**Kick-off: ten-block anode gripper**

A smelter wants to stack and fetch its baked carbon anodes a row at a time. We need a crane-hung gripper with one clamp for each of ten blocks. Expect to build two a year.

**Blocks.** Each is 1,550 x 790 x 640 mm and weighs up to 1,350 kg. They stand side by side at 800 mm pitch. Rows are 450 mm apart, end face to end face. The open clamps must pass each end face with 80 mm to spare. A block may sit 40 mm lower than its neighbours. The operator must be able to leave chosen blocks behind.

**Safety.** The grip must hold twice the rated load, and a power failure must never drop a block. Each unit gets a 125% proof lift.

**Crane.** It hoists 24 t in all, so everything we add may weigh 10.5 t. Four loops of 20 mm rope come down, each with its falls 540 mm apart along the row. The loops are centred 2,400 mm either way along the row and 440 mm either way across it. The trolley's underside is 7.6 m above the floor. It has a 1,200 x 640 mm opening, long side along the row, with 4.7 m free above. Eight M24 bolts stand round it, at ±150 and ±440 mm along and ±375 mm across. Block undersides must reach 3.4 m, to pass stacks five high. The crane accelerates at 0.3 m/s² both ways, and the blocks may sway 30 mm at most. It supplies 24 V and a fieldbus.

**Surroundings.** Indoors, in conductive carbon dust. Electrics to IP65. Nobody will grease the clamps. Design for one million lifts.

**Cost.** Works cost of 180,000 euros each. We are a steel fabricator. Our plate comes 6 m long, and our mill cannot take anything near the length of this row.

# The design

**What ten blocks in a tight row ask for**

Ten blocks of 1,350 kg make 13.5 t. The gaps between them are only 10 mm, so no jaw fits there. The clamps must take the end faces, 1,550 mm apart, and work within the 450 mm between rows.

There are four load cases: a full row hanging still, a full row while the crane accelerates, an open clamp hanging empty, and a hoist that runs too low.

**Closing the jaws without power**

A powered clamp on each block needs ten cylinders or spindles, and each must keep its force when the supply fails. That spends the cost aim on actuators and locks. I let the weight close the jaws instead. Each block gets a scissor tong, hung by two links from the frame.

With an estimated 0.48 t for the tong, each link pulls (1,350 + 480) x 9.81 / 2 = 9 kN. About the crossing pin, each pad then presses with (9 x 870 + 6.6 x 865) / 875 = 15.5 kN. Half a block weighs 6.6 kN, so rated load needs a friction of 0.43. If the grip stayed at 15.5 kN, twice the load would need 0.85.

I do not trust a smooth steel pad for that on dusty carbon. Each pad carries six hardened spikes with 60 degree points, 14 mm high. Sunk to the root they offer 6 x 126 = 756 mm², so twice the load bears with 13,240 / 756 = 17.5 MPa. But 15.5 kN presses the six roots, 1,362 mm², with only 11 MPa. Baked carbon withstands more, so the points sink less and bear harder.

**Keeping a tong open, and leaving a block behind**

When blocks land, the frame sinks up to 220 mm further and the links push the arms open. Something must hold them there. A mechanical latch that toggles at each landing needs no wiring, but it treats all ten tongs alike. The operator wants to choose blocks. So each tong has a pawl that falls into a window in its rear post, and a 24 V solenoid that lifts it out. A tong whose solenoid stays off rises open and leaves its block.

The solenoid gives 30 N. The plunger weighs 7 N and the lever adds about 4 N at the finger, before friction. Without current the pawl leans on the post. It can hold a tong open but cannot open a loaded one.

**A carriage to carry the crossing pin**

Two 130 mm square posts and two 6 mm webs form a carriage that lands on the block and slides in the heads. Latched, it hangs by the rear post alone. Its weight and the push of the links come to an estimated 5.6 kN, and 5.6 kN x 0.68 m = 3.8 kN m. Two closed bronze guides, 385 mm apart, take this with 10 kN each. The front post runs in open bronze forks with 6 mm of float across the row, so welding errors cannot jam it.

**Frame: two girders rather than one beam**

The links hang 880 mm from the centreline. A single central beam 250 mm wide would need brackets reaching 755 mm. Two box girders with outer faces 1,100 mm apart cut that to 330 mm, and they stand directly under the ropes.

At mid-length the links bend each girder with 45 x 2.4 - 45 x 2.0 = 18 kN m. The mast and the frame's own weight bring this to about 28. With a section modulus near 650 cm³ that is 43 MPa.

Twist is harder. Five links pull 440 mm outside the ropes, which gives 5 x 9 x 0.44 = 20 kN m in each half girder. Cross tubes of 200 x 100 x 5 tie the girders together. If three share the twist they see about 44 MPa at every lift. Their ends are therefore bevelled and welded through, with diaphragms and stiffeners behind all four walls.

Plate comes in 6 m lengths, so the girder plates are spliced, at staggered places. The face plates join at 1,905 mm from the middle, where the links' bending is close to zero. They also carry spare spigot seats and bolt columns that these heads do not use.

**Stopping the swing**

On ropes alone, 5.3 m long with the load low, a sudden start swings the row by up to 2 x 5.3 x 0.3 / 9.81 = 0.32 m. That puts the jaws into the next row. A rigid mast, 1,000 x 600 mm over its rails, therefore runs between twelve track rollers in a guide under the trolley.

Along the row, 22 t x 0.3 = 6.6 kN acts at the mast's foot, 4.0 m below the lower side roller. With the side rollers 1.38 m apart, that roller takes 6.6 x 5.38 / 1.38 = 26 kN. It presses its C45 rail with about 500 MPa.

The foot is hinged, so uneven ropes at the two ends of the row do not bend the mast. Stops limit the rocking to 4 degrees. The mast is one 6 m plate length. Less 1,590 mm in the guide and 217 mm at the foot, it leaves 4,193 mm of travel: 3,823 above the floor position and 370 below it for release and overrun.

**Ropes and sheaves**

The guide stays on the trolley, so 9.0 t of our own steel hangs on the ropes. Each sheave carries (13.5 + 9.0) x 9.81 / 4 = 55 kN on a sealed roller bearing and a fixed axle. A guard 6 mm off its flanges keeps a slack rope in the groove.

**Making two a year in a fabrication shop**

Nearly everything is laser-cut S355 plate or sawn section, welded in jigs. That suits two units a year and needs no special tooling. Arms are pairs of 18 mm plates. Pins, spikes and axles are turned from 42CrMo4, with pins and spike points hardened. Bores are reamed in line after welding.

Frame and mast are too long for the mill. Floating front guides, 1.25 mm of end play each side of a joint and eccentric roller studs absorb what straightening leaves.

Sheaves, rollers, solenoids, switches and 180 bushes are bought. The bushes are bronze with graphite plugs, so the pins need no grease. The pad pins load theirs most, with 16.8 kN / (2 x 40 x 18) = 12 MPa.

**One cable down, thirty inside**

A spring reel on the guide feeds one cable to a terminal box on the frame. Three cables per tong run from there through an open trough and a sleeve in the rear girder. Two proximity switches read one slot in each rear post: block held, and landed.

**Assembly and service**

Weld and paint first, then press in bushes and fit guides and latches. Bolt on the heads, hang the links and raise each tong into its guides. Sheaves, brackets and electrics follow. The mast is pinned on site. For service, a 20 mm pin locks a latched post in its head.

**Check against the brief**

- Ten blocks at 800 mm pitch, with chosen blocks left behind: met.
- Clearance at the end faces: met, at least 95 mm latched against 80, with the pads and the carriage at their worst tilt.
- 450 mm between rows: met; fully open jaws reach 376 mm past the block, at most 388 with the tong tilted.
- Block 40 mm low: met, 53 mm before its landed switch fails to answer.
- Lift: met, 3.82 m against 3.4. Room above the trolley: met, 4.2 m used of 4.7.
- Rope and trolley interfaces, 24 V and fieldbus: met; 540 mm sheaves at ±2,400 and ±440 mm, eight M24 holes as given, and a 1,000 x 600 mm mast in the 1,200 x 640 mm opening.
- Mass: 9.6 t estimated against 10.5 t; to be weighed. The tongs take 4.8 t, the heads 1.0, the frame with its sheaves 2.0, the mast and its guide 1.8.
- Power failure: met, since weight alone holds the grip.
- Twice the rated load: to be tested. The spikes' bite is an estimate until tried on the customer's carbon. Its depth and pressure must first be worked out from that carbon's strength, and the points changed if they would not hold twice the load.
- 125% proof lift: to be tested.
- Sway of 30 mm: to be tested. Each millimetre of play at the face rollers becomes about 6 mm at the blocks, and the rails are not milled after welding. The play of the rear posts in their guides lets a tong tilt by up to 12 mm more either way. That leaves (30 - 12) / 6 = 3 mm at the rollers, from which bending and their set play of 0.3 mm must come off; rails that vary by more than the rest must be ground.
- One million lifts: to be tested; the tube ends are the welds to inspect. Their fatigue, with the twist shared unevenly, is still to be calculated.
- IP65 electrics: met by the bought units. No greasing at the tongs: met by the bushes; the wear of the plain bronze guides, which run dry, is to be tested.
- Cost: not costed; to be priced against the 180,000 euros. Weight-closed jaws, laser-cut plate and bought bushes serve it.

Two weak spots remain. No switch sees the latch itself, so the control infers it from the solenoid and the grip switch. Unless a risk assessment shows that to be enough, each pawl needs its own switch. Bent parts and sawn ends need a file before painting.

design.py (build123d, millimetres) builds the pieces and their assembly, and ends with product, the parts list, where each made piece names the folder of its shop programs. Its other words: bodies: what moves as one, the first standing still; joins: how the copies of a body hold; joints: a tree, each at 0 in the pose drawn; stops: copies that meet at the end of a range; loops: pins that close a linkage; couples: gears, screws, belts and cables; followers: pushed along until they touch; cables: drawn only; order: each copy with the way it comes from, and how far; show: about six seconds of the product at work; stands: false if it is held, hung or bolted down; mounted: what a wall, door or bench holds; part_of: the larger machine; carries: the load of its use; yearly: how many are made in a year; spec: the ratings, loads, sizes and flows of such a product; drives: what moves each axis; tools: tool points with their payload. Part 1 of 3:

FILE: design.py
"""Ten-tong gravity gripper for carbon anode blocks, with its sheaves, mast and mast guide."""

from collections import defaultdict
from math import acos, atan, atan2, cos, degrees, hypot, pi, radians, sin, tan

from build123d import *


# ---- Row of blocks
TONG_COUNT, PITCH = 10, 800
TONG_X = [(i - (TONG_COUNT - 1) / 2) * PITCH for i in range(TONG_COUNT)]
BLOCK_W, BLOCK_L, BLOCK_H = 790, 1550, 640  # the blocks just touch the floor
RATED_KG = 1350  # load of one tong

# ---- Linkage: pins as (y, z), with the blocks gripped
CROSS_Z = 1180
HANGER, ELBOW, PAD_PIN = (880, 1935), (870, 1640), (865, 305)
LINK_L = hypot(HANGER[0] - ELBOW[0], HANGER[1] - ELBOW[1])
LINK_LEAN = degrees(atan2(HANGER[0] - ELBOW[0], HANGER[1] - ELBOW[1]))
SHUT, LATCHED, OPEN = -45, 150, 220  # stroke of the carriage; the pawl falls in 9 above LATCHED
PAD_TILT = 5

# ---- Pins, bushes and bosses
PIN_FIT, BUSH_PLAY, PRESS = 0.06, 0.08, 0.05  # a pin under its size; a bush's bore and its outside over theirs
SEAT_FIT, AXLE_FIT, SLIP, LEAD = 0.05, 0.2, 0.3, 1  # AXLE_FIT: a fixed axle in plates that are bored in line, H7/d9
EDGE_BREAK = 0.4  # ground off the cut edges that stay open to the hand
END_PLAY, KEEPER_PLAY = 1.25, 0.5  # END_PLAY at each side of a joint takes up plate, weld and paint
PIN_D, BUSH_D, BUSH_L, BUSH_FLANGE = 40, 50, 15, (65, 5)
CROSS_D, CROSS_BUSH_D, CROSS_BUSH_L, CROSS_FLANGE = 50, 60, 17, (80, 8)
BOSS_D, CROSS_BOSS_D = 60, 80
GROOVE_W, GROOVE_DEEP, GROOVE_R = 12, 3, 1.5  # takes the tip of the set screw
PIN_HEAD, PIN_TIP = (8, 5), 8  # the head's size over the pin and its height; the pin's length from the circlip on
CIRCLIPS = {PIN_D: (37.5, 1.85, 1.75, 47), CROSS_D: (47, 2.15, 2, 58)}  # DIN 471: groove and its width, the ring's thickness and outside

# ---- Arms
ARM_T, OUTER_GAP = 18, 230
INNER_GAP = OUTER_GAP - 2 * (ARM_T + CROSS_FLANGE[1] + END_PLAY)
# The outline as corners (y, z, radius). The upper arm leaves the crossing nearly level and sweeps up to the elbow; the lower one runs straight to the knee.
ARM_EDGE = [(90, 960), (830, 680)]  # underside, from the crossing to the throat
ARM_BELLY = [(-945, 1555, 8), (-775, 1505, 300), (-545, 1305, 800), (-220, 1225, 550), (*ARM_EDGE[0], 700)]
JAW_OUTLINE = [(*ARM_EDGE[1], 70), (830, 490, 200), (815, 330, 100), (815, 250, 45), (965, 250, 70), (1090, 840, 185)]
ARM_BACK = [(250, 1150, 800), (-70, 1370, 550), (-615, 1495, 650), (-815, 1720, 80), (-895, 1720, 45), (-945, 1630, 60)]
ARM_OUTLINE = ARM_BELLY + JAW_OUTLINE + ARM_BACK
SLING_HOLE, SLING_D = (755, 830), 30  # takes a shackle while the arm is handled
JAW_TUBE, JAW_TUBE_WALL, JAW_TUBE_TILT = 80, 5, -30
JAW_TUBES = [(975, 755), (952, 552)]
TILT_BAR_D, TILT_BAR_UP = 30, 145
BRIDGE_H, BRIDGE_T, BRIDGE_AT = 45, 10, (943, 1585)

# ---- Pads
PAD_W, PAD_H, PAD_T, PAD_R = 310, 350, 15, 35
SPIKE_M, SPIKE_AF, SPIKE_HEAD, SPIKE_POINT, SPIKE_SHANK = 12, 24, 5, 14, 15
SPIKE_TIP, SPIKE_ROOT = 1, 17  # a cone of 60 degrees
# Sunk to their roots, six points bear on 756 mm2 of carbon, 18 MPa at twice the rated load. The rows straddle the line of thrust, 38 above the pad's pin;
# the upper row lies flatter from that pin than the pin's own path, so that it cannot prop the tong shut.
SPIKES = [(x, y) for x in (-110, 0, 110) for y in (-30, 70)]
PAD_Y = BLOCK_L / 2 + SPIKE_HEAD + SPIKE_POINT
LUG_T, LUG_X = 12, 56

# ---- Links
LINK_W, LINK_T, LINK_BACK, LINK_EYE, LINK_BEND, LINK_END = 150, 6, 60, 42, 15, 22
LINK_WAIST, KEY_HOLE_D = 15, 14  # the waist clears the lower guide

# ---- Carriage
POST, POST_WALL, POST_R, POST_Y, POST_Z, POST_TOP = 130, 4, 10, 740, 770, 2270
POST_L, POST_FACE = POST_TOP - POST_Z, POST_Y - POST / 2
# A latched tong hangs by its rear post with 3.8 kN m, which the webs take from it at about 40 MPa.
CAP_T, WEB_T, WEB_LAP = 4, 6, 230
WEB_WINDOW = [(-320, 835, 30), (320, 835, 30), (320, 960, 30), (0, 1105, 100), (-320, 960, 30)]
FOOT_W, FOOT_L, FOOT_T, FOOT_Y = 166, 220, 10, 360  # landing plates
SHOE_W, SHOE_H, SHOE_T = 160, 135, 6
STOP_BAR_D, STOP_BAR_Y = 40, 420
STOP_BLOCK = (60, 40, 20)

# ---- Frame
FRAME_L, FRAME_W, FRAME_H, FRAME_TOP = 8000, 1100, 300, 1965
FRAME_Z, FACE_Y = FRAME_TOP - FRAME_H / 2, FRAME_W / 2
END_BOX, END_WALL = 250, 5
GIRDER_L, GIRDER_W, FACE_T, FLANGE_T, GIRDER_WEB_T, WEB_INSET = FRAME_L - 2 * END_BOX, 220, 16, 6, 5, 8
GIRDER_Y, FLANGE_W, GIRDER_WEB_H = FACE_Y - GIRDER_W / 2, GIRDER_W - FACE_T, FRAME_H - 2 * FLANGE_T
# Girder plates come from 6 m stock. Their butt welds are staggered and lie where the girder is hardly bent;
# those of the face plates are welded through from both sides, lie behind a head and are dressed flush.
HALF_L, SPLICE_X, WEB_SPLICE_X, FLANGE_SPLICE_X, INNER_SPLICE_X = GIRDER_L / 2, TONG_X[-3] - 95, 1000, 1450, 1700
FACE_BEVEL, FLANGE_BEVEL, BACKING_H, BACKING_T, SNIPE = 7, 4, 160, 3, 10
FLANGE_END = HALF_L + 0.85  # a flange runs on to the round corner of the end box
# The frame and the mast are too long for the mill. They are welded in jigs and straightened; guides, end play and eccentrics take up the rest
FLANGE_Y, INNER_Y = FACE_Y - FACE_T - FLANGE_W / 2, FACE_Y - GIRDER_W + WEB_INSET
DIAPHRAGM_W = FACE_Y - FACE_T - GIRDER_WEB_T - INNER_Y
DIAPHRAGM_Y = INNER_Y + GIRDER_WEB_T + DIAPHRAGM_W / 2
TIE_W, TIE_H, TIE_WALL, TIE_R, TIE_BEVEL = 100, 200, 5, 10, 4
TIE_X = [s * x for s in (-1, 1) for x in (400, 2000, 2800)]
SEAT_D, BOLT_X, BOLT_ROWS = 120, 130, (-105, -35, 35, 105)
SPARE_SEATS = [0] + [s * x for s in (-1, 1) for x in (690, 1425, 2340, 3060, 3340)]  # no head of this set uses the spare seats and columns
SPARE_COLUMNS = [s * x for s in (-1, 1) for x in (200, 850, 910, 1540, 1710, 2220, 2465, 2505, 3190, 3225)]
FACE_BOLTS = [(x, z) for x in sorted(SPARE_COLUMNS + [t + s * BOLT_X for t in TONG_X for s in (-1, 1)]) for z in BOLT_ROWS]
EYE_X, EYE_Y, EYE_UP, EYE_R, EYE_D, EYE_T = 3480, 490, 66, 55, 54, 15
# A diaphragm backs each side wall of a cross tube, and each lifting eye, clear of the bolt tips there.
DIAPHRAGM_X = sorted([x + s * (TIE_W - TIE_WALL) / 2 for x in TIE_X for s in (-1, 1)] + [-EYE_X - 20, EYE_X + 20])
STIFFENER_L, STIFFENER_W = TIE_W - TIE_WALL - FLANGE_T, 80
STIFFENER_Y, STIFFENER_Z = INNER_Y + GIRDER_WEB_T + STIFFENER_W / 2, [FRAME_Z + s * (TIE_H - TIE_WALL) / 2 for s in (-1, 1)]

# ---- Heads
HEAD_W, HEAD_T, CHEEK_T = 300, 12, 12
HEAD_Y = FACE_Y + HEAD_T
CHEEK_OUTLINE = [(HEAD_Y, FRAME_TOP - FRAME_H), (700, FRAME_TOP - FRAME_H, 15), (935, 1915, 50), (935, 2002, 20), (690, 2163, 50), (594, 2163, 45),
                 (594, FRAME_TOP, 10), (HEAD_Y, FRAME_TOP)]
RIB_T, TOP_RIB_L, MID_RIB_L = 8, 280, 245
HOOD_L, HOOD_T, HOOD_AT, HOOD_SLOPE = 110, 6, (927, 2001), 33
SPIGOT_BORE, SPIGOT_L, SPIGOT_OUT = 96, 28, 12
# The rear post runs in two closed guides, which alone place the carriage and hold it upright on its pawl.
# The front post runs in two forks that leave it GUIDE_FLOAT across the row and are set along it by their slots.
SHELF_T, SHELF_CLEAR, GUIDE_T, GUIDE_BACK, GUIDE_LEG, GUIDE_BAR = 12, 8, 25, 48, 70, 18
GUIDE_PLAY, GUIDE_FLOAT, GUIDE_SET = 1.5, 6, 4
GUIDE_M, GUIDE_HOLE_D, GUIDE_SCREWS = 12, 13.5, [(-50, -29), (50, -29)]
LOW_SHELF_Z, HIGH_SHELF_Z = 1745, 2105  # the faces that carry the guides

# ---- Latch in each rear head
SHAFT, SHAFT_D, SHAFT_BUSH_D, SHAFT_FLANGE, SHAFT_HEAD = (625, 1995), 32, 40, (50, 4), (40, 6)
PAWL_T, PAWL_UP, PAWL_REACH, DOWEL_D, DOWEL_L = 25, 80, 63, 8, 45
DOWEL_WALL, DOWEL_SLIT = 1.5, 0.5  # ISO 8752
PAWL_OUTLINE = [(PAWL_REACH, PAWL_UP, 2), (28, PAWL_UP, 6), (-26, 14, 20), (-26, -16, 12), (HEAD_Y - SHAFT[0], -42, 4), (HEAD_Y - SHAFT[0], -68, 4), (26, -20, 20), (26, 14, 30), (PAWL_REACH - 3, 70, 4)]
WINDOW_W, WINDOW_H, WINDOW_R = 50, 145, 6
CATCH = (WINDOW_W - SLIP, 25, 12)
CATCH_Z = SHAFT[1] + PAWL_UP - LATCHED
LEVER_L, LEVER_T, LEVER_HUB, STROKE = 175, 15, 24, 40
# The lever's finger lies by its weight on the pin of the plunger's clevis, whose slot is a stroke longer: a post that knocks the pawl aside does not strike the solenoid.
CLEVIS_PIN_D, CLEVIS_SLOT, FINGER_L, FINGER_TOP = 10, STROKE + 30, 50, 20
LEVER_OUTLINE = [(-LEVER_HUB, -LEVER_HUB, 22), (LEVER_L - FINGER_L - 10, -LEVER_HUB, 20), (LEVER_L - FINGER_L / 2, CLEVIS_PIN_D / 2, 20),
                 (LEVER_L + FINGER_L / 2, CLEVIS_PIN_D / 2, 3), (LEVER_L + FINGER_L / 2, FINGER_TOP, 3), (LEVER_HUB, LEVER_HUB, 40), (-LEVER_HUB, LEVER_HUB, 22)]
PAWL_SWING = degrees(atan(STROKE / LEVER_L))  # the lever lies level when latched, 6 above the top rib
SOLENOID_D, SOLENOID_L, SOLENOID_SCREW = 60, 130, 20
# One slot in the rear post comes before the grip switch while a block is held, and before the open switch once the pawl is free.
SWITCH_M, SWITCH_Y, SWITCH_GAP, SIGHT, SIGHT_Z = 18, POST_Y - 15, 3, (86, 36), 1855
GRIPPED, LANDED = 0, 200  # strokes at which the slot is central; each switch answers 33 to either side
GRIP_SWITCH, OPEN_SWITCH = (SWITCH_Y, SIGHT_Z + GRIPPED), (SWITCH_Y, SIGHT_Z + LANDED)
LOCK_AT, LOCK_D = (POST_Y + 35, 1900), 21  # for service, a fitter's 20 ball-lock pin goes through both cheeks and the latched post
CABLE_HOLE_D, CABLE_AT = 25, (625, 1885)
TONG_CABLES = [((0, 5), 6), ((-4.5, -3.5), 5), ((4.5, -3.5), 5)]  # place in the grommet and diameter: solenoid, grip switch, open switch
HOUSING_W, HOUSING_LEG, HOUSING_T, HOUSING_Y, HOUSING_Z, HOUSING_TOP, HOUSING_BEND = 90, 75, 4, 760, 1970, 2320, 8
HOUSING_CAP_T, LEVER_GATE = 6, (28, 100)
HOUSING_L = HOUSING_TOP - HOUSING_CAP_T - HOUSING_Z
CHEEK_X = INNER_GAP / 2 + CHEEK_T
LATCH_X, LATCH_Y = -CHEEK_X - HOUSING_W / 2, SHAFT[0] + LEVER_L
SHAFT_X = CHEEK_X + SHAFT_FLANGE[1] + END_PLAY
SHAFT_L = SHAFT_X - LATCH_X + 20
SLEEVE_L = -LATCH_X - LEVER_T / 2 - SHAFT_X

# ---- Sheaves
SHEAVE_X, SHEAVE_Z, ROPE_D, ROPE_R = 2400, 2310, 20, 270
SEAT_L, SEAT_T, BASE_T = 760, 18, 14
SEAT_BEVEL = 8
BASE_TOP = FRAME_TOP + SEAT_T + BASE_T
BASE_BOLTS = [(122 * (i - 2.5), y) for y in (-83, 83) for i in range(6)]
COVER_R, COVER_T, COVER_GAP, COVER_LEG = 335, 10, 80, SHEAVE_Z - BASE_TOP
COVER_RIB_X, COVER_RIB_H, COVER_RIB_W = 140, 490, 45
RIM_R, RIM_T, ROPE_SLOT, ROPE_SLOT_W = 325, 4, (22, 46), 40
AXLE_D, AXLE_OUT, SHEAVE_R = 90, 18, 295
BEARING_D, BEARING_W, RING_W, HUB_W, SPACER_D = 140, 67, 66, 54, 100  # SL04 5018
SNAP_RING = (137, 148, 2.5)  # WRE 140: groove, outside, thickness
AXLE_PLATE, AXLE_BOLT_X, COVER_BOLT_X, AXLE_BOLT_DEEP = (180, 70, 10), 28, 72, 20
NIPPLE_M, GREASE_D, AXLE_DRAW = 8, 6, 1  # the axle ends AXLE_DRAW short of its plate
SPACER_L = COVER_T + (COVER_GAP - BEARING_W) / 2
AXLE_SEAT, AXLE_L = SPACER_L + BEARING_W - AXLE_DRAW, COVER_GAP + 2 * COVER_T + AXLE_OUT - AXLE_DRAW
# The guard wraps the lower half of the sheave, 0.3 rope diameters off its flanges, so that a slack rope stays in the groove.
GUARD_R, GUARD_T, GUARD_W, GUARD_FOOT, GUARD_FOOT_T, DRAIN = SHEAVE_R + 6, 4, COVER_GAP - 8, 300, 8, (14, 20)

# ---- Mast
MAST_W, MAST_D, RAIL_W, RAIL_OUT = 1000, 600, 50, 5
REAR_RAIL_T, REAR_RAIL_IN, SIDE_IN = 20, 10, 15
MAST_T, MAST_L, MAST_FOOT, MAST_CAP_T, SOLE_T, LAND = 5, 6000, 135, 12, 10, 8
PIVOT_Z, TRUNNION_D, TRUNNION_OUT = 2105, 90, 20
PULLER_HOLES, PULLER_DEEP = [(-22, 0), (22, 0)], 24
KEEPER, KEEPER_SCREW, KEEPER_BITE = (140, 40, 10), 45, 10
MAST_Z = PIVOT_Z - MAST_FOOT
MAST_TOP, WALL_W = MAST_Z + MAST_L, MAST_W - 2 * RAIL_OUT
FRONT_Y, BACK_Y = RAIL_W - MAST_D / 2, MAST_D / 2 - REAR_RAIL_T  # outer faces of the walls
BOX_Y, BOX_D = (FRONT_Y + BACK_Y) / 2, BACK_Y - FRONT_Y
SIDE_X, SIDE_W = WALL_W / 2 - SIDE_IN, BOX_D - 2 * MAST_T
BULKHEAD_Z = [MAST_Z + 1500 * i for i in (1, 2, 3)]
PIVOT_TUBE_D, PIVOT_WALL, PIVOT_TUBE_L = 100, 16, 580  # passes through the mast guide
PIVOT_WEB_H = MAST_FOOT - PIVOT_TUBE_D / 2
JOURNAL_D, PIVOT_BUSH_D, PIVOT_BUSH_L, PIVOT_BALL_D, PIVOT_BALL_L = 50, 75, 28, 66, 35  # GE 50 UK
PIVOT_Y = (PIVOT_TUBE_L - PIVOT_BUSH_L) / 2
JOURNAL = (JOURNAL_D, END_PLAY + PIVOT_BALL_L + 5)  # the trunnion's end in the mast
BRACKET_L, BRACKET_LUG, BRACKET_LUG_T, BRACKET_GAP = 400, (270, 190), 20, 120
BRACKET_BOLTS = [(x, y) for x in (-168, 168) for y in (-75, 75)]
TRUNNION_L = GIRDER_Y + BRACKET_GAP / 2 + BRACKET_LUG_T + TRUNNION_OUT - PIVOT_Y - PIVOT_BALL_L / 2 - END_PLAY + JOURNAL[1]
# The frame rocks 250 mm at an end tong, long after that tong's open switch has stopped the hoist; then the sole lies flat on two stops.
ROCK, ROCK_STOP = 4, (140, 100, 20)  # angle; a stop's length, its legs down the cross tube, its thickness
ROCK_X = min(map(abs, TIE_X))

# ---- Mast guide on the crane's trolley
# At 0.3 m/s2 with the load low, a side roller takes 26 kN and presses its rail with 500 MPa.
OVERTRAVEL = 150  # below the set-down of a nominal block, so that the ropes slacken before the mast's cap lands
YOKE_H, YOKE_GAP, YOKE_T, ROLLER_FRAME_T, YOKE_BACK_T = 1560, 5, 15, 20, 6
YOKE_X, YOKE_Y = MAST_W / 2 + YOKE_GAP, MAST_D / 2 + YOKE_GAP
YOKE_FLANGE, YOKE_TIE = (1160, 840, 20), (1160, 780, 10)
YOKE_BOLTS = [(s * x, y) for s in (-1, 1) for x in (150, 440) for y in (-375, 375)]  # M24, upright, clear of the mast and its cap
HOIST_DOWN = -OPEN - OVERTRAVEL
YOKE_Z = MAST_TOP + HOIST_DOWN - YOKE_FLANGE[2] - YOKE_H / 2
HOIST_UP = YOKE_Z - YOKE_H / 2 - YOKE_TIE[2] - BASE_TOP - BRACKET_LUG[1]
ROLLER_D, ROLLER_W, ROLLER_STUD, ROLLER_NUT, STUD_PITCH = 160, 55, 42, 34, 3
ECCENTRIC, ROLLER_PLAY = 3, 0.15  # each stud is turned until its roller has that play at the widest place of the mast, then locked
STUD_L, STUD_THREAD, STUD_BOSS_D, STUD_BOSS_L = 80, 52, 90, 20
ROLLER_Y, ROLLER_Z = (MAST_D + ROLLER_D) / 2 + ROLLER_PLAY, YOKE_H / 2 - 270
SIDE_ROLLER_X, SIDE_ROLLER_Z = (MAST_W + ROLLER_D) / 2 + ROLLER_PLAY, YOKE_H / 2 - 90
EAR_H, EAR_OUT, ROLLER_GATE = 180, 65, (170, 130)  # an ear ends EAR_OUT past its stud; a roller reaches its rail through a gate

# ---- Electrics
BOX, BOX_WALL, BOX_AT, BOX_PORT, BOX_PORT_D = (300, 180, 120), 3, Pos(690, 338, FRAME_TOP), (0, -46), 70
BOX_BOLTS, SEAL_T = [(x, y) for x in (-90, 90) for y in (15, 60)], 1
LID_SCREWS = [(x, y) for x in (-138, 138) for y in (-78, 78)]
RAIL_Y, RAIL_SCREWS = 40, (-115, 115)
GLAND_AT = (45, 65)
LANE = 8  # pitch of the cables in the trough and in the port
SLEEVE_D, SLEEVE_Z = 30, 1692  # each tong's cables cross the rear girder in a straight sleeve
SLEEVE_HOLES = [(x, SLEEVE_Z - FRAME_Z, SLEEVE_D + 0.4) for x in TONG_X]
TROUGH_L, TROUGH_W, TROUGH_H, TROUGH_T, TROUGH_BEND, TROUGH_LAP = 2480, 90, 45, 3, 6, 20  # three lengths, open above, inside the frame
TIE_SLOT, TIE_SLOTS = (20, 8), [(400 * i, y) for i in range(-3, 4) for y in (24, 56)]  # for cable ties; they also let the dust out
SOCKET, SOCKET_ENTRY, SOCKET_X = (72, 43, 52), 24, -150  # size 10 B
PLUG_SCREWS = [(x, y) for x in (-41, 41) for y in (-20, 20)]
REEL_X, REEL_R, REEL_D, REEL_W, REEL_NECK, REEL_BASE = 205, 125, 380, 80, (90, 85), (160, 160, 10)
REEL_SCREWS = [(x, y) for x in (-62, 62) for y in (-62, 62)]
FEED_D, FEED_X, FEED_Y = 11, REEL_X + REEL_R, YOKE_Y + YOKE_BACK_T + REEL_NECK[1] + REEL_W / 2  # the reel's cable hangs here
ANCHOR_W, ANCHOR_H, ANCHOR_REACH, ANCHOR_T, ANCHOR_BEND, ANCHOR_HOLE_D = 60, 160, 55, 5, 10, 20.5
ANCHOR_AT = Pos(FEED_X, FEED_Y, FRAME_TOP + ANCHOR_H)


def lane(n, k):
    """Place in the box's port of tong n's k-th cable; those from the left rise on the left."""
    left = sum(x < BOX_AT.position.X for x in TONG_X)
    return ((-0.5 - k) * LANE, (n - 3.5) * LANE) if n <= left else ((0.5 + k) * LANE, (left + 2.5 - n) * LANE)


def arm_swing(rise):
    """Degrees by which each arm opens when the carriage stands that much higher in the frame."""
    arm, span = hypot(ELBOW[0], ELBOW[1] - CROSS_Z), hypot(HANGER[0], HANGER[1] - CROSS_Z - rise)
    corner = acos((arm**2 + span**2 - LINK_L**2) / (2 * arm * span))
    return degrees(atan2(ELBOW[1] - CROSS_Z, ELBOW[0]) - atan2(HANGER[1] - CROSS_Z - rise, HANGER[0]) + corner)


def stop_bar_z():
    """Height of the bar on which the underside of an arm lands when the tong closes on nothing."""
    (y0, z0), (y1, z1) = ARM_EDGE
    slope = atan2(z0 - z1, y1 - y0)
    below, shut = (CROSS_Z - z0) * cos(slope) - y0 * sin(slope) + STOP_BAR_D / 2, slope - radians(arm_swing(SHUT))
    return CROSS_Z - (below + STOP_BAR_Y * sin(shut)) / cos(shut)


def rock_stop_top(x):
    """Height of the mast's sole at x once the frame has rocked to its stop there."""
    return PIVOT_Z - (MAST_FOOT + SOLE_T) / cos(radians(ROCK)) - x * tan(radians(ROCK))


# ================================================================ shapes that several pieces share
UP = (0, 0, 1)
BASE = (Align.CENTER, Align.CENTER, Align.MIN)


def outline(corners, origin=(0, 0)):
    """A flat outline through corners (x, y) or (x, y, radius), counted from origin."""
    spots = [(c[0] - origin[0], c[1] - origin[1]) for c in corners]
    with BuildSketch() as shape:
        Polygon(*spots, align=None)
        for spot, corner in zip(spots, corners):
            if len(corner) > 2:
                fillet(shape.vertices().sort_by_distance((*spot, 0))[0], corner[2])
    return shape.sketch


def flat(length, width, thickness, radius=0, holes=()):
    """A rectangular plate on z = 0, with holes (x, y, diameter)."""
    with BuildPart() as plate:
        with BuildSketch():
            RectangleRounded(length, width, radius) if radius else Rectangle(length, width)
            for d in {h[2] for h in holes}:
                with Locations(*[h[:2] for h in holes if h[2] == d]):
                    Circle(d / 2, mode=Mode.SUBTRACT)
        extrude(amount=thickness)
    return plate.part


def hollow_section(width, height, wall, radius, length):
    with BuildPart() as tube:
        with BuildSketch():
            RectangleRounded(width, height, radius)
            RectangleRounded(width - 2 * wall, height - 2 * wall, radius - wall, mode=Mode.SUBTRACT)
        extrude(amount=length)
    return tube.part


def round_bar(d, length):
    with BuildPart() as bar:
        Cylinder(d / 2, length)
    return bar.part


def turned(profile):
    """A piece turned about z from its half section (radius, z)."""
    with BuildPart() as piece:
        with BuildSketch(Plane.XZ):
            Polygon(*profile, align=None)
        revolve(axis=Axis.Z)
    return piece.part


def bush(bore, seat, length, flange):
    """Self-lubricating flanged bush; the flange stands on z = 0, takes the thrust and keeps the bush in its seat."""
    r, s, f, t = (bore + BUSH_PLAY) / 2, (seat + PRESS) / 2, flange[0] / 2, flange[1]
    return turned([(r, LEAD - length), (r + LEAD, -length), (s - LEAD / 2, -length), (s, LEAD - length), (s, 0), (f, 0), (f, t), (r + LEAD, t), (r, t - LEAD)])


def ring(bore, d, length):
    with BuildPart() as piece:
        Cylinder(d / 2, length, align=BASE)
        Hole(bore / 2)
        chamfer(piece.edges().filter_by(GeomType.CIRCLE), LEAD)
    return piece.part


def pin_grip(gap):
    """From a pin's head to its circlip, across an arm of that gap; the bushes' flanges take the thrust before either touches."""
    return gap + 2 * (ARM_T + 2 * END_PLAY)


def pin(d, gap):
    """Linkage pin, kept by its head and a circlip; the set screw in the groove at its middle makes it turn with its boss."""
    r, half, head, (root, wide, *_) = (d - PIN_FIT) / 2, pin_grip(gap) / 2, (d + PIN_HEAD[0]) / 2, CIRCLIPS[d]
    top, tip = half + PIN_HEAD[1], -half - PIN_TIP
    with BuildPart() as piece:
        add(turned([(0, tip), (r - 2 * LEAD, tip), (r, tip + 2 * LEAD), (r, half), (head, half), (head, top - LEAD), (head - LEAD, top), (0, top)]))
        with BuildSketch(Plane.XZ):
            with Locations((d / 2, 0)):
                RectangleRounded(2 * GROOVE_DEEP, GROOVE_W, GROOVE_R)
            with Locations((root / 2, -half)):
                Rectangle(d / 2, wide, align=(Align.MIN, Align.MAX))
        revolve(axis=Axis.Z, mode=Mode.SUBTRACT)
    return piece.part


def circlip(bore, d, thickness):
    """Open ring on z = 0, as it sits in its groove."""
    with BuildPart() as clip:
        with BuildSketch():
            Circle(d / 2)
            Circle(bore / 2, mode=Mode.SUBTRACT)
            Rectangle(d, d / 10, align=(Align.MIN, Align.CENTER), mode=Mode.SUBTRACT)
        extrude(amount=thickness)
    return clip.part


def boss(bore, d, length, thread):
    """Pin boss, tapped on its +x side for the set screw."""
    with BuildPart() as piece:
        Cylinder((d - SLIP) / 2, length)
        Hole(bore / 2)
        chamfer(piece.edges().filter_by(GeomType.CIRCLE), LEAD)
        with BuildSketch(Plane.YZ):
            Circle(thread / 2)
        extrude(amount=d, mode=Mode.SUBTRACT)
    return piece.part


def keeper_drop(d):
    """From the centre of an axle down to the middle of its keeper plate."""
    return d / 2 - KEEPER_BITE + KEEPER[1] / 2


def keeper_screws(d):
    return [(s * KEEPER_SCREW, -keeper_drop(d)) for s in (-1, 1)]


def kept_axle(d, length, out):
    """Axle with its end on z = 0 and the keeper's slot on the -y side, where it leaves its cheek."""
    with BuildPart() as axle:
        with Locations((0, 0, -length)):
            Cylinder((d - AXLE_FIT) / 2, length, align=BASE)
        chamfer(axle.edges().filter_by(GeomType.CIRCLE), 2 * LEAD)
        with Locations((0, -keeper_drop(d) + KEEPER_PLAY / 2, -out - KEEPER_PLAY / 2)):
            Box(d, KEEPER[1], KEEPER[2] + KEEPER_PLAY, align=BASE, mode=Mode.SUBTRACT)
    return axle.part


def boss_length(gap):
    return gap - 2 * (BUSH_FLANGE[1] + END_PLAY)


# ================================================================ frame
def girder_plate(start, end, width, thickness, holes=()):
    """One length of a girder's plate, about its own middle, with the holes (x, y, diameter) that fall on it."""
    return flat(end - start, width, thickness, holes=[(x - (start + end) / 2, y, d) for x, y, d in holes if start < x < end])


def face_plate(start, end):
    """Mounting face: a spigot seat, eight M16 and a cable hole for each head, and the spare seats and columns."""
    holes = [(x, 0, SEAT_D) for x in TONG_X + SPARE_SEATS] + [(x, z, 16) for x, z in FACE_BOLTS] + SLEEVE_HOLES
    with BuildPart() as plate:
        add(girder_plate(start, end, FRAME_H, FACE_T, holes))
        chamfer([tip for tip in plate.edges().filter_by(Axis.Y) if abs(tip.center().X + (start + end) / 2) < HALF_L - 1], FACE_BEVEL)
    return plate.part


def make_middle_face_plate():
    return face_plate(-SPLICE_X, SPLICE_X)


def make_end_face_plate():
    return face_plate(SPLICE_X, HALF_L)


def make_left_face_plate():
    return face_plate(-HALF_L, -SPLICE_X)


def outer_web(start, end):
    """Strip that is fillet-welded behind the face plate and closes its seats."""
    return girder_plate(start, end, BACKING_H, BACKING_T, [(x, z, 20) for x, z in FACE_BOLTS if abs(z) < BACKING_H / 2])


def make_middle_web():
    return outer_web(-WEB_SPLICE_X, WEB_SPLICE_X)


def make_end_web():
    return outer_web(WEB_SPLICE_X, HALF_L)


def inner_web(start, end):
    """Carries the cross tubes. Its holes take the cable sleeves at the rear and are vents in front."""
    return girder_plate(start, end, GIRDER_WEB_H, GIRDER_WEB_T, SLEEVE_HOLES)


def make_inner_web():
    return inner_web(-HALF_L, INNER_SPLICE_X)


def make_short_inner_web():
    return inner_web(INNER_SPLICE_X, HALF_L)


def girder_flange(start, end, holes=()):
    """Its +y edge is bevelled for the groove weld to the face plate; a fillet backs that of the top flange from inside."""
    with BuildPart() as flange:
        add(girder_plate(start, end, FLANGE_W, FLANGE_T, holes))
        chamfer(flange.faces().sort_by(Axis.Z)[-1].edges().sort_by(Axis.Y)[-1], FLANGE_BEVEL)
    return flange.part


def make_girder_flange():
    return girder_flange(-FLANGE_END, FLANGE_SPLICE_X)


def make_short_flange():
    return girder_flange(FLANGE_SPLICE_X, FLANGE_END)


def make_cable_flange():
    """Top flange of the rear girder, tapped for the terminal box."""
    x, y = BOX_AT.position.X, BOX_AT.position.Y - FLANGE_Y
    return girder_flange(-FLANGE_END, FLANGE_SPLICE_X, [(x + u, y + v, 6) for u, v in BOX_BOLTS])


def make_diaphragm():
    """Notched for the strip behind the face plate, and sniped for the flanges' fillets."""
    x, y, notch = DIAPHRAGM_W / 2, GIRDER_WEB_H / 2, BACKING_H / 2 + 6
    half = [(-x, y), (x - SNIPE, y), (x, y - SNIPE), (x, notch), (x - BACKING_T, notch - BACKING_T)]
    with BuildPart() as plate:
        extrude(outline(half + [(u, -v) for u, v in half[::-1]]), FLANGE_T, dir=UP)
        Hole(130 / 2)
    return plate.part


def make_web_stiffener():
    """Lies between two diaphragms and backs the top or the bottom wall of a cross tube."""
    return flat(STIFFENER_L, STIFFENER_W, FLANGE_T)


def make_cable_sleeve():
    with BuildPart() as sleeve:
        Cylinder(SLEEVE_D / 2, GIRDER_W - LEAD, align=BASE)
        Hole(CABLE_HOLE_D / 2)
    return sleeve.part


def bent_angle(width, height, t, radius, length):
    """Angle of sheet about the middle of its length along x: its heel at the origin, one leg along +y and one along +z."""
    section = outline([(width, 0), (width, t), (t, t, radius), (t, height), (0, height), (0, 0, radius + t)])
    with BuildPart() as angle:
        extrude(Plane.YZ * section, length / 2, both=True)
    return angle.part


def make_cable_trough():
    """Lapped under the bottom flange; the inner web is its other wall."""
    with BuildPart() as trough:
        add(bent_angle(TROUGH_W, TROUGH_H, TROUGH_T, TROUGH_BEND, TROUGH_L))
        with BuildSketch():
            with Locations(*TIE_SLOTS):
                Rectangle(*TIE_SLOT)
        extrude(amount=TROUGH_T, mode=Mode.SUBTRACT)
    return trough.part


def make_cable_anchor():
    """Its gland takes the pull of the reel."""
    with BuildPart() as anchor:
        add(bent_angle(ANCHOR_REACH + ANCHOR_W / 2, ANCHOR_H, ANCHOR_T, ANCHOR_BEND, ANCHOR_W))
        with Locations((0, ANCHOR_REACH, ANCHOR_T)):
            Hole(ANCHOR_HOLE_D / 2)
    return anchor.part


def make_rock_stop():
    """Saddle on a cross tube, about the middle of the tube's top; its sloping edge meets the mast's sole."""
    x, legs, fork, top = ROCK_STOP[0] / 2, ROCK_STOP[1], TIE_W / 2, FRAME_Z + TIE_H / 2
    with BuildPart() as stop:
        extrude(outline([(x, -legs, 3), (x, rock_stop_top(ROCK_X + x) - top, 3), (-x, rock_stop_top(ROCK_X - x) - top, 3), (-x, -legs, 3),
                         (-fork - SLIP, -legs), (-fork - SLIP, 0, TIE_R - 2), (fork + SLIP, 0, TIE_R - 2), (fork + SLIP, -legs)]), ROCK_STOP[2], dir=UP)
    return stop.part


def make_cross_tube():
    """Both ends are bevelled, and welded through to the inner webs."""
    with BuildPart() as tube:
        add(hollow_section(TIE_W, TIE_H, TIE_WALL, TIE_R, 2 * INNER_Y))
        chamfer([edge for end in tube.faces().filter_by(Axis.Z) for edge in end.outer_wire().edges()], TIE_BEVEL)
    return tube.part


def make_end_box():
    return hollow_section(END_BOX, FRAME_H, END_WALL, 2 * END_WALL, FRAME_W - 2 * END_WALL)


def make_end_cap():
    return flat(END_BOX, FRAME_H, END_WALL, 2 * END_WALL)


def girder_seat(length, bolts):
    """As wide as the girder, and bevelled below for a groove weld all round; a 6 fillet covers that across both ends."""
    with BuildPart() as seat:
        add(flat(length, GIRDER_W, SEAT_T, 10, [(x, y, 16) for x, y in bolts]))
        chamfer(seat.faces().sort_by(Axis.Z)[0].outer_wire().edges(), SEAT_BEVEL)
    return seat.part


def make_sheave_seat():
    return girder_seat(SEAT_L, BASE_BOLTS)


def make_mast_seat():
    return girder_seat(BRACKET_L, BRACKET_BOLTS)


def make_lifting_eye():
    with BuildPart() as eye:
        with BuildSketch():
            Circle(EYE_R)
            Rectangle(2 * EYE_R, EYE_UP, align=(Align.CENTER, Align.MAX))
            Circle(EYE_D / 2, mode=Mode.SUBTRACT)
        extrude(amount=EYE_T)
    return eye.part


# ================================================================ heads
def make_head_flange():
    return flat(HEAD_W, FRAME_H, HEAD_T, 6, [(0, 0, SEAT_D), (0, SLEEVE_Z - FRAME_Z, CABLE_HOLE_D)] + [(s * BOLT_X, z, 18) for s in (-1, 1) for z in BOLT_ROWS])


def make_spigot():
    return ring(SPIGOT_BORE, SEAT_D - SLIP, SPIGOT_L)


def from_hanger(spot):
    return spot[0] - HANGER[0], spot[1] - HANGER[1]


def bush_seats(plate):
    """The mouths of a plate's bush seats."""
    return plate.edges().filter_by(GeomType.CIRCLE).filter_by(lambda e: e.is_closed and round(2 * e.radius) in (SHAFT_BUSH_D, BUSH_D, CROSS_BUSH_D))


def cheek(*holes):
    """Side plate of a head, about the link's pin, with further holes (place, diameter)."""
    with BuildPart() as plate:
        extrude(outline(CHEEK_OUTLINE, HANGER), CHEEK_T, dir=UP)
        for spot, d in ((HANGER, BUSH_D), *holes):
            with Locations(from_hanger(spot)):
                Hole(d / 2)
        chamfer(bush_seats(plate), LEAD)
    return plate.part


def make_head_cheek():
    return cheek()


def make_latch_cheek():
    return cheek((SHAFT, SHAFT_BUSH_D), (LOCK_AT, LOCK_D))


def make_switch_cheek():
    return cheek((SHAFT, SHAFT_BUSH_D), (LOCK_AT, LOCK_D), (GRIP_SWITCH, SWITCH_M), (OPEN_SWITCH, SWITCH_M), (CABLE_AT, CABLE_HOLE_D))


def rib(length, width, thickness):
    """Tapered rib, square at its origin."""
    with BuildPart() as plate:
        extrude(outline([(0, 0), (width, 0), (width, length / 3, 20), (12, length, 3), (0, length)]), thickness, dir=UP)
    return plate.part


def make_top_rib():
    return rib(TOP_RIB_L, HEAD_W / 2 - CHEEK_X, RIB_T)


def make_mid_rib():
    return rib(MID_RIB_L, HEAD_W / 2 - CHEEK_X, RIB_T)


def make_hood():
    return flat(INNER_GAP, HOOD_L, HOOD_T)


def make_shelf():
    """Ties the cheeks and carries a guide, welded from its other side; its origin lies on the post's inner face."""
    x, fork, back = INNER_GAP / 2, POST / 2 + SHELF_CLEAR, GUIDE_BACK + 10
    with BuildPart() as shelf:
        extrude(outline([(-x, -back), (x, -back), (x, GUIDE_LEG), (fork, GUIDE_LEG), (fork, -SHELF_CLEAR, POST_R),
                         (-fork, -SHELF_CLEAR, POST_R), (-fork, GUIDE_LEG), (-x, GUIDE_LEG)]), SHELF_T, dir=UP)
        with Locations(*GUIDE_SCREWS):
            Hole(GUIDE_M / 2)
    return shelf.part


GUIDE_X, GUIDE_FORK = INNER_GAP / 2 - GUIDE_SET - 1, POST / 2 + GUIDE_PLAY


def make_post_guide():
    """Bronze fork in which the front post slides."""
    x, fork = GUIDE_X, GUIDE_FORK
    with BuildPart() as guide:
        extrude(outline([(-x, -GUIDE_BACK, 6), (x, -GUIDE_BACK, 6), (x, GUIDE_LEG, 2), (fork, GUIDE_LEG, 2), (fork, -GUIDE_FLOAT, POST_R - 1),
                         (-fork, -GUIDE_FLOAT, POST_R - 1), (-fork, GUIDE_LEG, 2), (-x, GUIDE_LEG, 2)]), GUIDE_T, dir=UP)
        with BuildSketch():
            with Locations(*GUIDE_SCREWS):
                SlotCenterToCenter(2 * GUIDE_SET, GUIDE_HOLE_D)
        extrude(amount=GUIDE_T, mode=Mode.SUBTRACT)
    return guide.part


def make_ring_guide():
    """Closed bronze guide of the rear post, with a lead-in at both mouths."""
    x, end = GUIDE_X, POST + GUIDE_PLAY + GUIDE_BAR
    with BuildPart() as guide:
        extrude(outline([(-x, -GUIDE_BACK, 6), (x, -GUIDE_BACK, 6), (x, end, 15), (-x, end, 15)]), GUIDE_T, dir=UP)
        with BuildSketch():
            with Locations((0, POST / 2)):
                RectangleRounded(2 * GUIDE_FORK, 2 * GUIDE_FORK, POST_R - 1)
        extrude(amount=GUIDE_T, mode=Mode.SUBTRACT)
        chamfer([edge for face in guide.faces().filter_by(Axis.Z) for edge in face.inner_wires().edges()], LEAD)
        with Locations(*GUIDE_SCREWS):
            Hole(GUIDE_HOLE_D / 2)
    return guide.part


# ================================================================ latch
def make_pawl():
    """As it stands when latched: the nose carries the catch, the tail bears on the head's flange."""
    with BuildPart() as pawl:
        extrude(outline(PAWL_OUTLINE), PAWL_T, dir=UP)
        Hole(SHAFT_D / 2)
        with Locations((0, 0, PAWL_T / 2)):
            Cylinder(DOWEL_D / 2, 2 * DOWEL_L, rotation=(0, 90, 0), mode=Mode.SUBTRACT)
    return pawl.part


def make_latch_lever():
    """The solenoid lifts it by its finger; its weight throws the pawl in."""
    with BuildPart() as lever:
        extrude(outline(LEVER_OUTLINE), LEVER_T, dir=UP)
        Hole(SHAFT_D / 2)
        with Locations((0, 0, LEVER_T / 2)):
            Cylinder(DOWEL_D / 2, 2 * DOWEL_L, rotation=(90, 0, 0), mode=Mode.SUBTRACT)
    return lever.part


SHAFT_DOWELS = [(-SHAFT_X, 0), (LATCH_X - SHAFT_X, 90)]  # place and angle, for the pawl and for the lever


def make_pawl_shaft():
    r, head = (SHAFT_D - PIN_FIT) / 2, SHAFT_HEAD[0] / 2
    with BuildPart() as shaft:
        add(turned([(0, -SHAFT_L), (r - LEAD, -SHAFT_L), (r, LEAD - SHAFT_L), (r, 0), (head, 0), (head, SHAFT_HEAD[1] - LEAD), (head - LEAD, SHAFT_HEAD[1]), (0, SHAFT_HEAD[1])]))
        for z, turn in SHAFT_DOWELS:
            with Locations(Location((0, 0, z), (0, 0, turn))):
                Cylinder(DOWEL_D / 2, DOWEL_L, rotation=(0, 90, 0), mode=Mode.SUBTRACT)
    return shaft.part


def make_shaft_bush():
    return bush(SHAFT_D, SHAFT_BUSH_D, CHEEK_T, SHAFT_FLANGE)


def make_shaft_sleeve():
    return ring(SHAFT_D, SHAFT_HEAD[0], SLEEVE_L)


def make_solenoid_housing():
    """Channel that is open to the rear; the lever enters by the gate at its foot."""
    x, t, r = HOUSING_W / 2, HOUSING_T, HOUSING_BEND
    with BuildPart() as housing:
        extrude(outline([(-x, HOUSING_LEG), (-x, 0, r + t), (x, 0, r + t), (x, HOUSING_LEG), (x - t, HOUSING_LEG), (x - t, t, r), (t - x, t, r), (t - x, HOUSING_LEG)]), HOUSING_L, dir=UP)
        with BuildSketch(Plane.XZ):
            RectangleRounded(LEVER_GATE[0], 2 * LEVER_GATE[1], 6)
        extrude(amount=-t, mode=Mode.SUBTRACT)
    return housing.part


def make_housing_cap():
    y = LATCH_Y - HOUSING_Y - HOUSING_LEG / 2
    return flat(HOUSING_W, HOUSING_LEG, HOUSING_CAP_T, HOUSING_BEND + HOUSING_T, [(s * SOLENOID_SCREW, y, 6.6) for s in (-1, 1)])


PLUNGER_L = HOUSING_TOP - HOUSING_CAP_T - SHAFT[1] - STROKE  # from the solenoid's back to the clevis pin, pulled in


def make_solenoid_case():
    """Hangs from its back face on z = 0; the M12 socket points to +y."""
    with BuildPart() as case:
        add(turned([(0, 0), (SOLENOID_D / 2, 0), (SOLENOID_D / 2, -SOLENOID_L), (8.1, -SOLENOID_L), (8.1, -80 - STROKE), (14.1, -80 - STROKE), (14.1, -30), (0, -30)]))
        with Locations((-SOLENOID_SCREW, 0), (SOLENOID_SCREW, 0)):
            Hole(6 / 2, 14)
        with BuildSketch(Plane.XZ.offset(-25)):
            with Locations((0, -25)):
                Circle(7.5)
        extrude(amount=-35)
    return case.part


def make_solenoid_plunger():
    with BuildPart() as plunger:
        clevis = CLEVIS_SLOT + 10 - PLUNGER_L
        add(turned([(0, -30), (14, -30), (14, -80), (8, -80), (8, clevis), (19, clevis), (19, -12 - PLUNGER_L), (0, -12 - PLUNGER_L)]))
        with Locations((0, 0, -PLUNGER_L)):
            Box(LEVER_T + 4 * END_PLAY, 40, 2 * CLEVIS_SLOT, mode=Mode.SUBTRACT)
            Cylinder(CLEVIS_PIN_D / 2, 32, rotation=(0, 90, 0))
    return plunger.part


def proximity_switch():
    """M18 x 1 barrel with its lock nut on z = 0 and an M12 plug behind."""
    deep = CHEEK_X - POST / 2 - SWITCH_GAP
    with BuildPart() as switch:
        add(turned([(0, -deep), (SWITCH_M / 2, -deep), (SWITCH_M / 2, 14), (7.5, 14), (7.5, 42), (0, 42)]))
        with BuildSketch():
            RegularPolygon(12, 6, major_radius=False)
        extrude(amount=4)
    return switch.part


def make_grip_switch():
    return proximity_switch()


def make_open_switch():
    return proximity_switch()


def make_cheek_grommet():
    """Split, so that it goes round plugged cables; it grips the solenoid's cable and those of both switches."""
    r, wall = CABLE_HOLE_D / 2, CHEEK_T
    with BuildPart() as piece:
        add(turned([(0, -2), (r + 1.5, -2), (r + 1.5, 0), (r, 0), (r, wall), (r + 1.5, wall), (r + 1.5, wall + 2), (0, wall + 2)]))
        for place, d in TONG_CABLES:
            with Locations(place):
                Hole(d / 2)
    return piece.part


# ================================================================ carriage
def make_front_post():
    return hollow_section(POST, POST, POST_WALL, POST_R, POST_L)


WINDOW_Z = CATCH_Z + CATCH[1] - WINDOW_H / 2 - POST_Z
LOCK_Z = LOCK_AT[1] - LATCHED - POST_Z


def make_rear_post():
    """Has the pawl's window, the slot that both switches look for, and the holes of the service pin."""
    with BuildPart() as post:
        add(make_front_post())
        with BuildSketch(Plane.XZ.offset(POST / 2)):
            with Locations((0, WINDOW_Z)):
                RectangleRounded(WINDOW_W, WINDOW_H, WINDOW_R)
        extrude(amount=-POST_WALL, mode=Mode.SUBTRACT)
        with BuildSketch(Plane.YZ.offset(-POST / 2)):
            with Locations((SWITCH_Y - POST_Y, SIGHT_Z - POST_Z)):
                RectangleRounded(SIGHT[1], SIGHT[0], WINDOW_R)
        extrude(amount=POST_WALL, mode=Mode.SUBTRACT)
        with Locations((0, LOCK_AT[0] - POST_Y, LOCK_Z)):
            Cylinder(LOCK_D / 2, POST, rotation=(0, 90, 0), mode=Mode.SUBTRACT)
    return post.part


def make_post_cap():
    return flat(POST, POST, CAP_T, POST_R)


def make_catch():
    """Fills the top of the window; welded on three sides and dressed flush with the post."""
    return flat(*CATCH, WINDOW_R)


def make_stop_block():
    return flat(*STOP_BLOCK, 3)


def make_carriage_web():
    """Triangle from post to post, about the crossing pin, with two legs that land on the block."""
    end, leg, sole = POST_Y + POST / 2 - POST_R - 5, 90, BLOCK_H + FOOT_T
    half = [(FOOT_Y - leg - 50, POST_Z, 40), (FOOT_Y - leg, sole), (FOOT_Y + leg, sole), (FOOT_Y + leg + 30, POST_Z + 10, 40), (end, POST_Z + 10), (end, POST_Z + WEB_LAP - 45, 10), (POST_FACE, POST_Z + WEB_LAP)]
    with BuildPart() as web:
        extrude(outline(half + [(0, CROSS_Z + 90, 150)] + [(-c[0], *c[1:]) for c in half[::-1]], (0, CROSS_Z)), WEB_T, dir=UP)
        extrude(outline(WEB_WINDOW, (0, CROSS_Z)), WEB_T, dir=UP, mode=Mode.SUBTRACT)
        Hole(CROSS_BOSS_D / 2)
        with Locations(*[(s * STOP_BAR_Y, stop_bar_z() - CROSS_Z) for s in (-1, 1)]):
            Hole(STOP_BAR_D / 2 + 0.2)
    return web.part


CROSS_BOSS_L = INNER_GAP - 2 * (CROSS_FLANGE[1] + END_PLAY)


def make_crossing_boss():
    return boss(CROSS_D, CROSS_BOSS_D, CROSS_BOSS_L, 12)


def make_stop_bar():
    return round_bar(STOP_BAR_D, OUTER_GAP + 2 * ARM_T)


def make_landing_plate():
    return flat(FOOT_W, FOOT_L, FOOT_T, 10)


def make_post_shoe():
    return flat(SHOE_W, SHOE_H, SHOE_T, 5)


# ================================================================ arms, links and pads
ARM_BORES = [(0, 0, CROSS_BUSH_D), (-ELBOW[0], ELBOW[1] - CROSS_Z, BUSH_D), (PAD_PIN[0], PAD_PIN[1] - CROSS_Z, BUSH_D)]


def make_arm_plate():
    """About the crossing pin: elbow at -x, jaw at +x."""
    with BuildPart() as plate:
        extrude(outline(ARM_OUTLINE, (0, CROSS_Z)), ARM_T, dir=UP)
        for x, y, d in ARM_BORES + [(SLING_HOLE[0], SLING_HOLE[1] - CROSS_Z, SLING_D)]:
            with Locations((x, y)):
                Hole(d / 2)
        chamfer(bush_seats(plate), LEAD)
    return plate.part


def make_short_jaw_tube():
    return hollow_section(JAW_TUBE, JAW_TUBE, JAW_TUBE_WALL, 2 * JAW_TUBE_WALL, INNER_GAP)


def make_long_jaw_tube():
    return hollow_section(JAW_TUBE, JAW_TUBE, JAW_TUBE_WALL, 2 * JAW_TUBE_WALL, OUTER_GAP)


def make_short_tilt_bar():
    return round_bar(TILT_BAR_D, INNER_GAP)

def make_long_tilt_bar():
    return round_bar(TILT_BAR_D, OUTER_GAP)


def make_short_bridge():
    return flat(INNER_GAP, BRIDGE_H, BRIDGE_T)


def make_long_bridge():
    return flat(OUTER_GAP, BRIDGE_H, BRIDGE_T)


def make_pin_bush():
    return bush(PIN_D, BUSH_D, BUSH_L, BUSH_FLANGE)


def make_crossing_bush():
    return bush(CROSS_D, CROSS_BUSH_D, CROSS_BUSH_L, CROSS_FLANGE)


def make_short_pin():
    return pin(PIN_D, INNER_GAP)


def make_long_pin():
    return pin(PIN_D, OUTER_GAP)


def make_crossing_pin():
    return pin(CROSS_D, OUTER_GAP)


def pin_clip(d):
    root, _, thickness, outside = CIRCLIPS[d]
    return circlip(root, outside, thickness)


def make_pin_clip():
    return pin_clip(PIN_D)


def make_crossing_clip():
    return pin_clip(CROSS_D)


def make_short_boss():
    return boss(PIN_D, BOSS_D, boss_length(INNER_GAP), 10)


def make_long_boss():
    return boss(PIN_D, BOSS_D, boss_length(OUTER_GAP), 10)


def link_flange():
    """Side view of the link: pins at y = 0 and -LINK_L, the back toward +x."""
    with BuildSketch() as side:
        with Locations((0, 0), (0, -LINK_L)):
            Circle(LINK_EYE)
        with Locations((0, -LINK_L / 2)):
            Rectangle(2 * LINK_WAIST, LINK_L)
            Rectangle(LINK_BACK, LINK_L + 2 * LINK_END, align=(Align.MIN, Align.CENTER))
        fillet([v for v in side.vertices() if abs(v.X + LINK_WAIST) < 0.01], LINK_WAIST)
    return side.sketch


def make_link():
    """Bent channel; the holes in its back let a key reach the set screws."""
    z, t, r = LINK_W / 2, LINK_T, LINK_BEND
    section = outline([(-LINK_EYE, -z), (LINK_BACK, -z, r + t), (LINK_BACK, z, r + t), (-LINK_EYE, z),
                       (-LINK_EYE, z - t), (LINK_BACK - t, z - t, r), (LINK_BACK - t, t - z, r), (-LINK_EYE, t - z)])
    with BuildPart() as link:
        extrude(Plane.XZ.offset(-LINK_EYE) * section, LINK_L + 2 * LINK_EYE, dir=(0, -1, 0))
        extrude(link_flange(), LINK_W, both=True, mode=Mode.INTERSECT)
        with Locations((0, 0), (0, -LINK_L)):
            Hole(BOSS_D / 2)
            Cylinder(KEY_HOLE_D / 2, 2 * LINK_BACK + 2, rotation=(0, 90, 0), mode=Mode.SUBTRACT)
    return link.part


def make_pad_plate():
    return flat(PAD_W, PAD_H, PAD_T, PAD_R, [(x, y, SPIKE_M) for x, y in SPIKES])


def make_pad_lug():
    """About the pad's pin; the flanks of its fork meet the tilt bar at PAD_TILT each way."""
    back, root, top = PAD_Y + PAD_T - PAD_PIN[0], TILT_BAR_UP - 22, TILT_BAR_UP + 18
    flank = lambda up: up * tan(radians(PAD_TILT)) + TILT_BAR_D / 2 / cos(radians(PAD_TILT))
    with BuildPart() as lug:
        extrude(outline([(back, -145), (back + 15, -145, 5), (48, -30, 40), (52, top, 6), (flank(top), top, 3), (flank(root), root, 8),
                         (-flank(root), root, 8), (-flank(top), top, 3), (back, top)]), LUG_T, dir=UP)
        Hole(BOSS_D / 2)
    return lug.part


SPIKE_RELIEF = (9.4, 3, 1)  # diameter, width and corner radius


def make_spike():
    """Hexagon head on z = 0, hardened point above, M12 shank below."""
    r, neck = SPIKE_M / 2, SPIKE_RELIEF[0] / 2
    with BuildPart() as spike:
        add(turned([(0, -SPIKE_SHANK), (neck, -SPIKE_SHANK), (r, r - neck - SPIKE_SHANK), (r, 0),
                    (r, SPIKE_HEAD), (SPIKE_ROOT / 2, SPIKE_HEAD), (SPIKE_TIP / 2, SPIKE_HEAD + SPIKE_POINT), (0, SPIKE_HEAD + SPIKE_POINT)]))
        with BuildSketch():
            RegularPolygon(SPIKE_AF / 2, 6, major_radius=False)
        extrude(amount=SPIKE_HEAD)
        with BuildSketch(Plane.XZ):
            with Locations((neck, 0)):
                RectangleRounded(r, *SPIKE_RELIEF[1:], align=(Align.MIN, Align.MAX))
        revolve(axis=Axis.Z, mode=Mode.SUBTRACT)
    return spike.part


# ================================================================ sheaves
def make_sheave_base():
    """The sheave goes in from below, through the slot, and so does the rope guard."""
    with BuildPart() as base:
        add(flat(SEAT_L, GIRDER_W, BASE_T, 10, [(x, y, 18) for x, y in BASE_BOLTS]))
        with BuildSketch():
            RectangleRounded(2 * (GUARD_R + GUARD_T + 10), COVER_GAP, 10)
        extrude(amount=BASE_T, mode=Mode.SUBTRACT)
    return base.part


def make_outer_cover():
    with BuildPart() as cover:
        with BuildSketch():
            Circle(COVER_R)
            Rectangle(2 * COVER_R, 2 * COVER_R, align=(Align.CENTER, Align.MAX), mode=Mode.SUBTRACT)
            Rectangle(2 * COVER_R, COVER_LEG, align=(Align.CENTER, Align.MAX))
            Circle(SPACER_D / 2, mode=Mode.SUBTRACT)
        extrude(amount=COVER_T)
    return cover.part


def make_inner_cover():
    with BuildPart() as cover:
        add(make_outer_cover())
        with Locations((-COVER_BOLT_X, 0), (COVER_BOLT_X, 0)):
            Hole(10 / 2)
    return cover.part


def make_cover_rib():
    return rib(COVER_RIB_H, COVER_RIB_W, COVER_T)


def make_cover_rim():
    """Rolled strip between the covers, slotted for the two falls of the rope."""
    with BuildPart() as rim:
        with BuildSketch():
            with Locations((0, -COVER_LEG)):
                SlotCenterToCenter(2 * COVER_LEG, 2 * (RIM_R + RIM_T), rotation=90)
                SlotCenterToCenter(2 * COVER_LEG, 2 * RIM_R, rotation=90, mode=Mode.SUBTRACT)
                Rectangle(3 * RIM_R, 3 * RIM_R, align=(Align.CENTER, Align.MAX), mode=Mode.SUBTRACT)
        extrude(amount=COVER_GAP)
        with BuildSketch(Plane.XY.offset((COVER_GAP - ROPE_SLOT_W) / 2)):
            for s in (-1, 1):
                Polygon((0, 0), *[(s * 2 * RIM_R * cos(radians(a)), 2 * RIM_R * sin(radians(a))) for a in ROPE_SLOT[::s]], align=None)
        extrude(amount=ROPE_SLOT_W, mode=Mode.SUBTRACT)
    return rim.part


def make_sheave():
    half = [((BEARING_D - PRESS) / 2, HUB_W / 2), (95, HUB_W / 2), (105, 8), (ROPE_R - 35, 8), (ROPE_R - 15, 22), (SHEAVE_R, 30), (SHEAVE_R, 21)]
    with BuildPart() as sheave:
        with BuildSketch(Plane.XZ):
            Polygon(*half, (ROPE_R - 3, 10), (ROPE_R - 3, -10), *[(r, -z) for r, z in half[::-1]], align=None)
            with Locations((ROPE_R, 0)):
                Circle(0.53 * ROPE_D, mode=Mode.SUBTRACT)
        revolve(axis=Axis.Z)
    return sheave.part


def make_bearing_inner_ring():
    return turned([(AXLE_D / 2, -BEARING_W / 2), (57.5, -BEARING_W / 2), (57.5, BEARING_W / 2), (AXLE_D / 2, BEARING_W / 2)])


def make_bearing_outer_ring():
    """Has a groove for a snap ring on each side of the sheave's hub."""
    r, root, groove = BEARING_D / 2, SNAP_RING[0] / 2, HUB_W / 2 + SNAP_RING[2] + 0.1
    half = [(r, HUB_W / 2), (root, HUB_W / 2), (root, groove), (r, groove), (r, RING_W / 2), (57.55, RING_W / 2)]
    return turned(half + [(x, -z) for x, z in half[::-1]])


def make_snap_ring():
    return circlip(*SNAP_RING)


def make_bearing_spacer():
    """Carries the axle in the inner cover, and clamps the bearing's split inner ring to the axle's shoulder."""
    return ring(AXLE_D, SPACER_D - AXLE_FIT, SPACER_L)


GREASE_Z = BEARING_W / 2 - AXLE_SEAT


def make_sheave_axle():
    """Its small end on z = 0 takes two bolts and the nipple, whose way leads to the bearing's grease groove."""
    r, big = (AXLE_D - SEAT_FIT) / 2, (SPACER_D - AXLE_FIT) / 2
    with BuildPart() as axle:
        add(turned([(0, 0), (r - LEAD, 0), (r, -LEAD), (r, -AXLE_SEAT), (big - LEAD, -AXLE_SEAT), (big, -AXLE_SEAT - LEAD),
                    (big, 2 * LEAD - AXLE_L), (big - 2 * LEAD, -AXLE_L), (0, -AXLE_L)]))
        with Locations((-AXLE_BOLT_X, 0), (AXLE_BOLT_X, 0)):
            Hole(10 / 2, AXLE_BOLT_DEEP)
        Hole(NIPPLE_M / 2, 10)
        Hole((NIPPLE_M - 1) / 2, GREASE_D - GREASE_Z)
        with BuildSketch(Plane.XZ):
            with Locations((0, GREASE_Z)):
                Circle(GREASE_D / 2)
        extrude(amount=-r, mode=Mode.SUBTRACT)
    return axle.part


AXLE_BOLTS = [(s * x, 0) for x in (AXLE_BOLT_X, COVER_BOLT_X) for s in (-1, 1)]


def make_axle_plate():
    """Draws the axle, the bearing and the spacer together, and fixes them to the inner cover."""
    return flat(*AXLE_PLATE, 15, [(0, 0, 22)] + [(x, y, 11) for x, y in AXLE_BOLTS])


def make_grease_nipple():
    with BuildPart() as nipple:
        add(turned([(0, -5.5), (NIPPLE_M / 2, -5.5), (NIPPLE_M / 2, 3), (2.4, 5.5), (3.25, 7.5), (2, 10), (0, 10)]))
        with BuildSketch():
            RegularPolygon(9 / 2, 6, major_radius=False)
        extrude(amount=3)
    return nipple.part
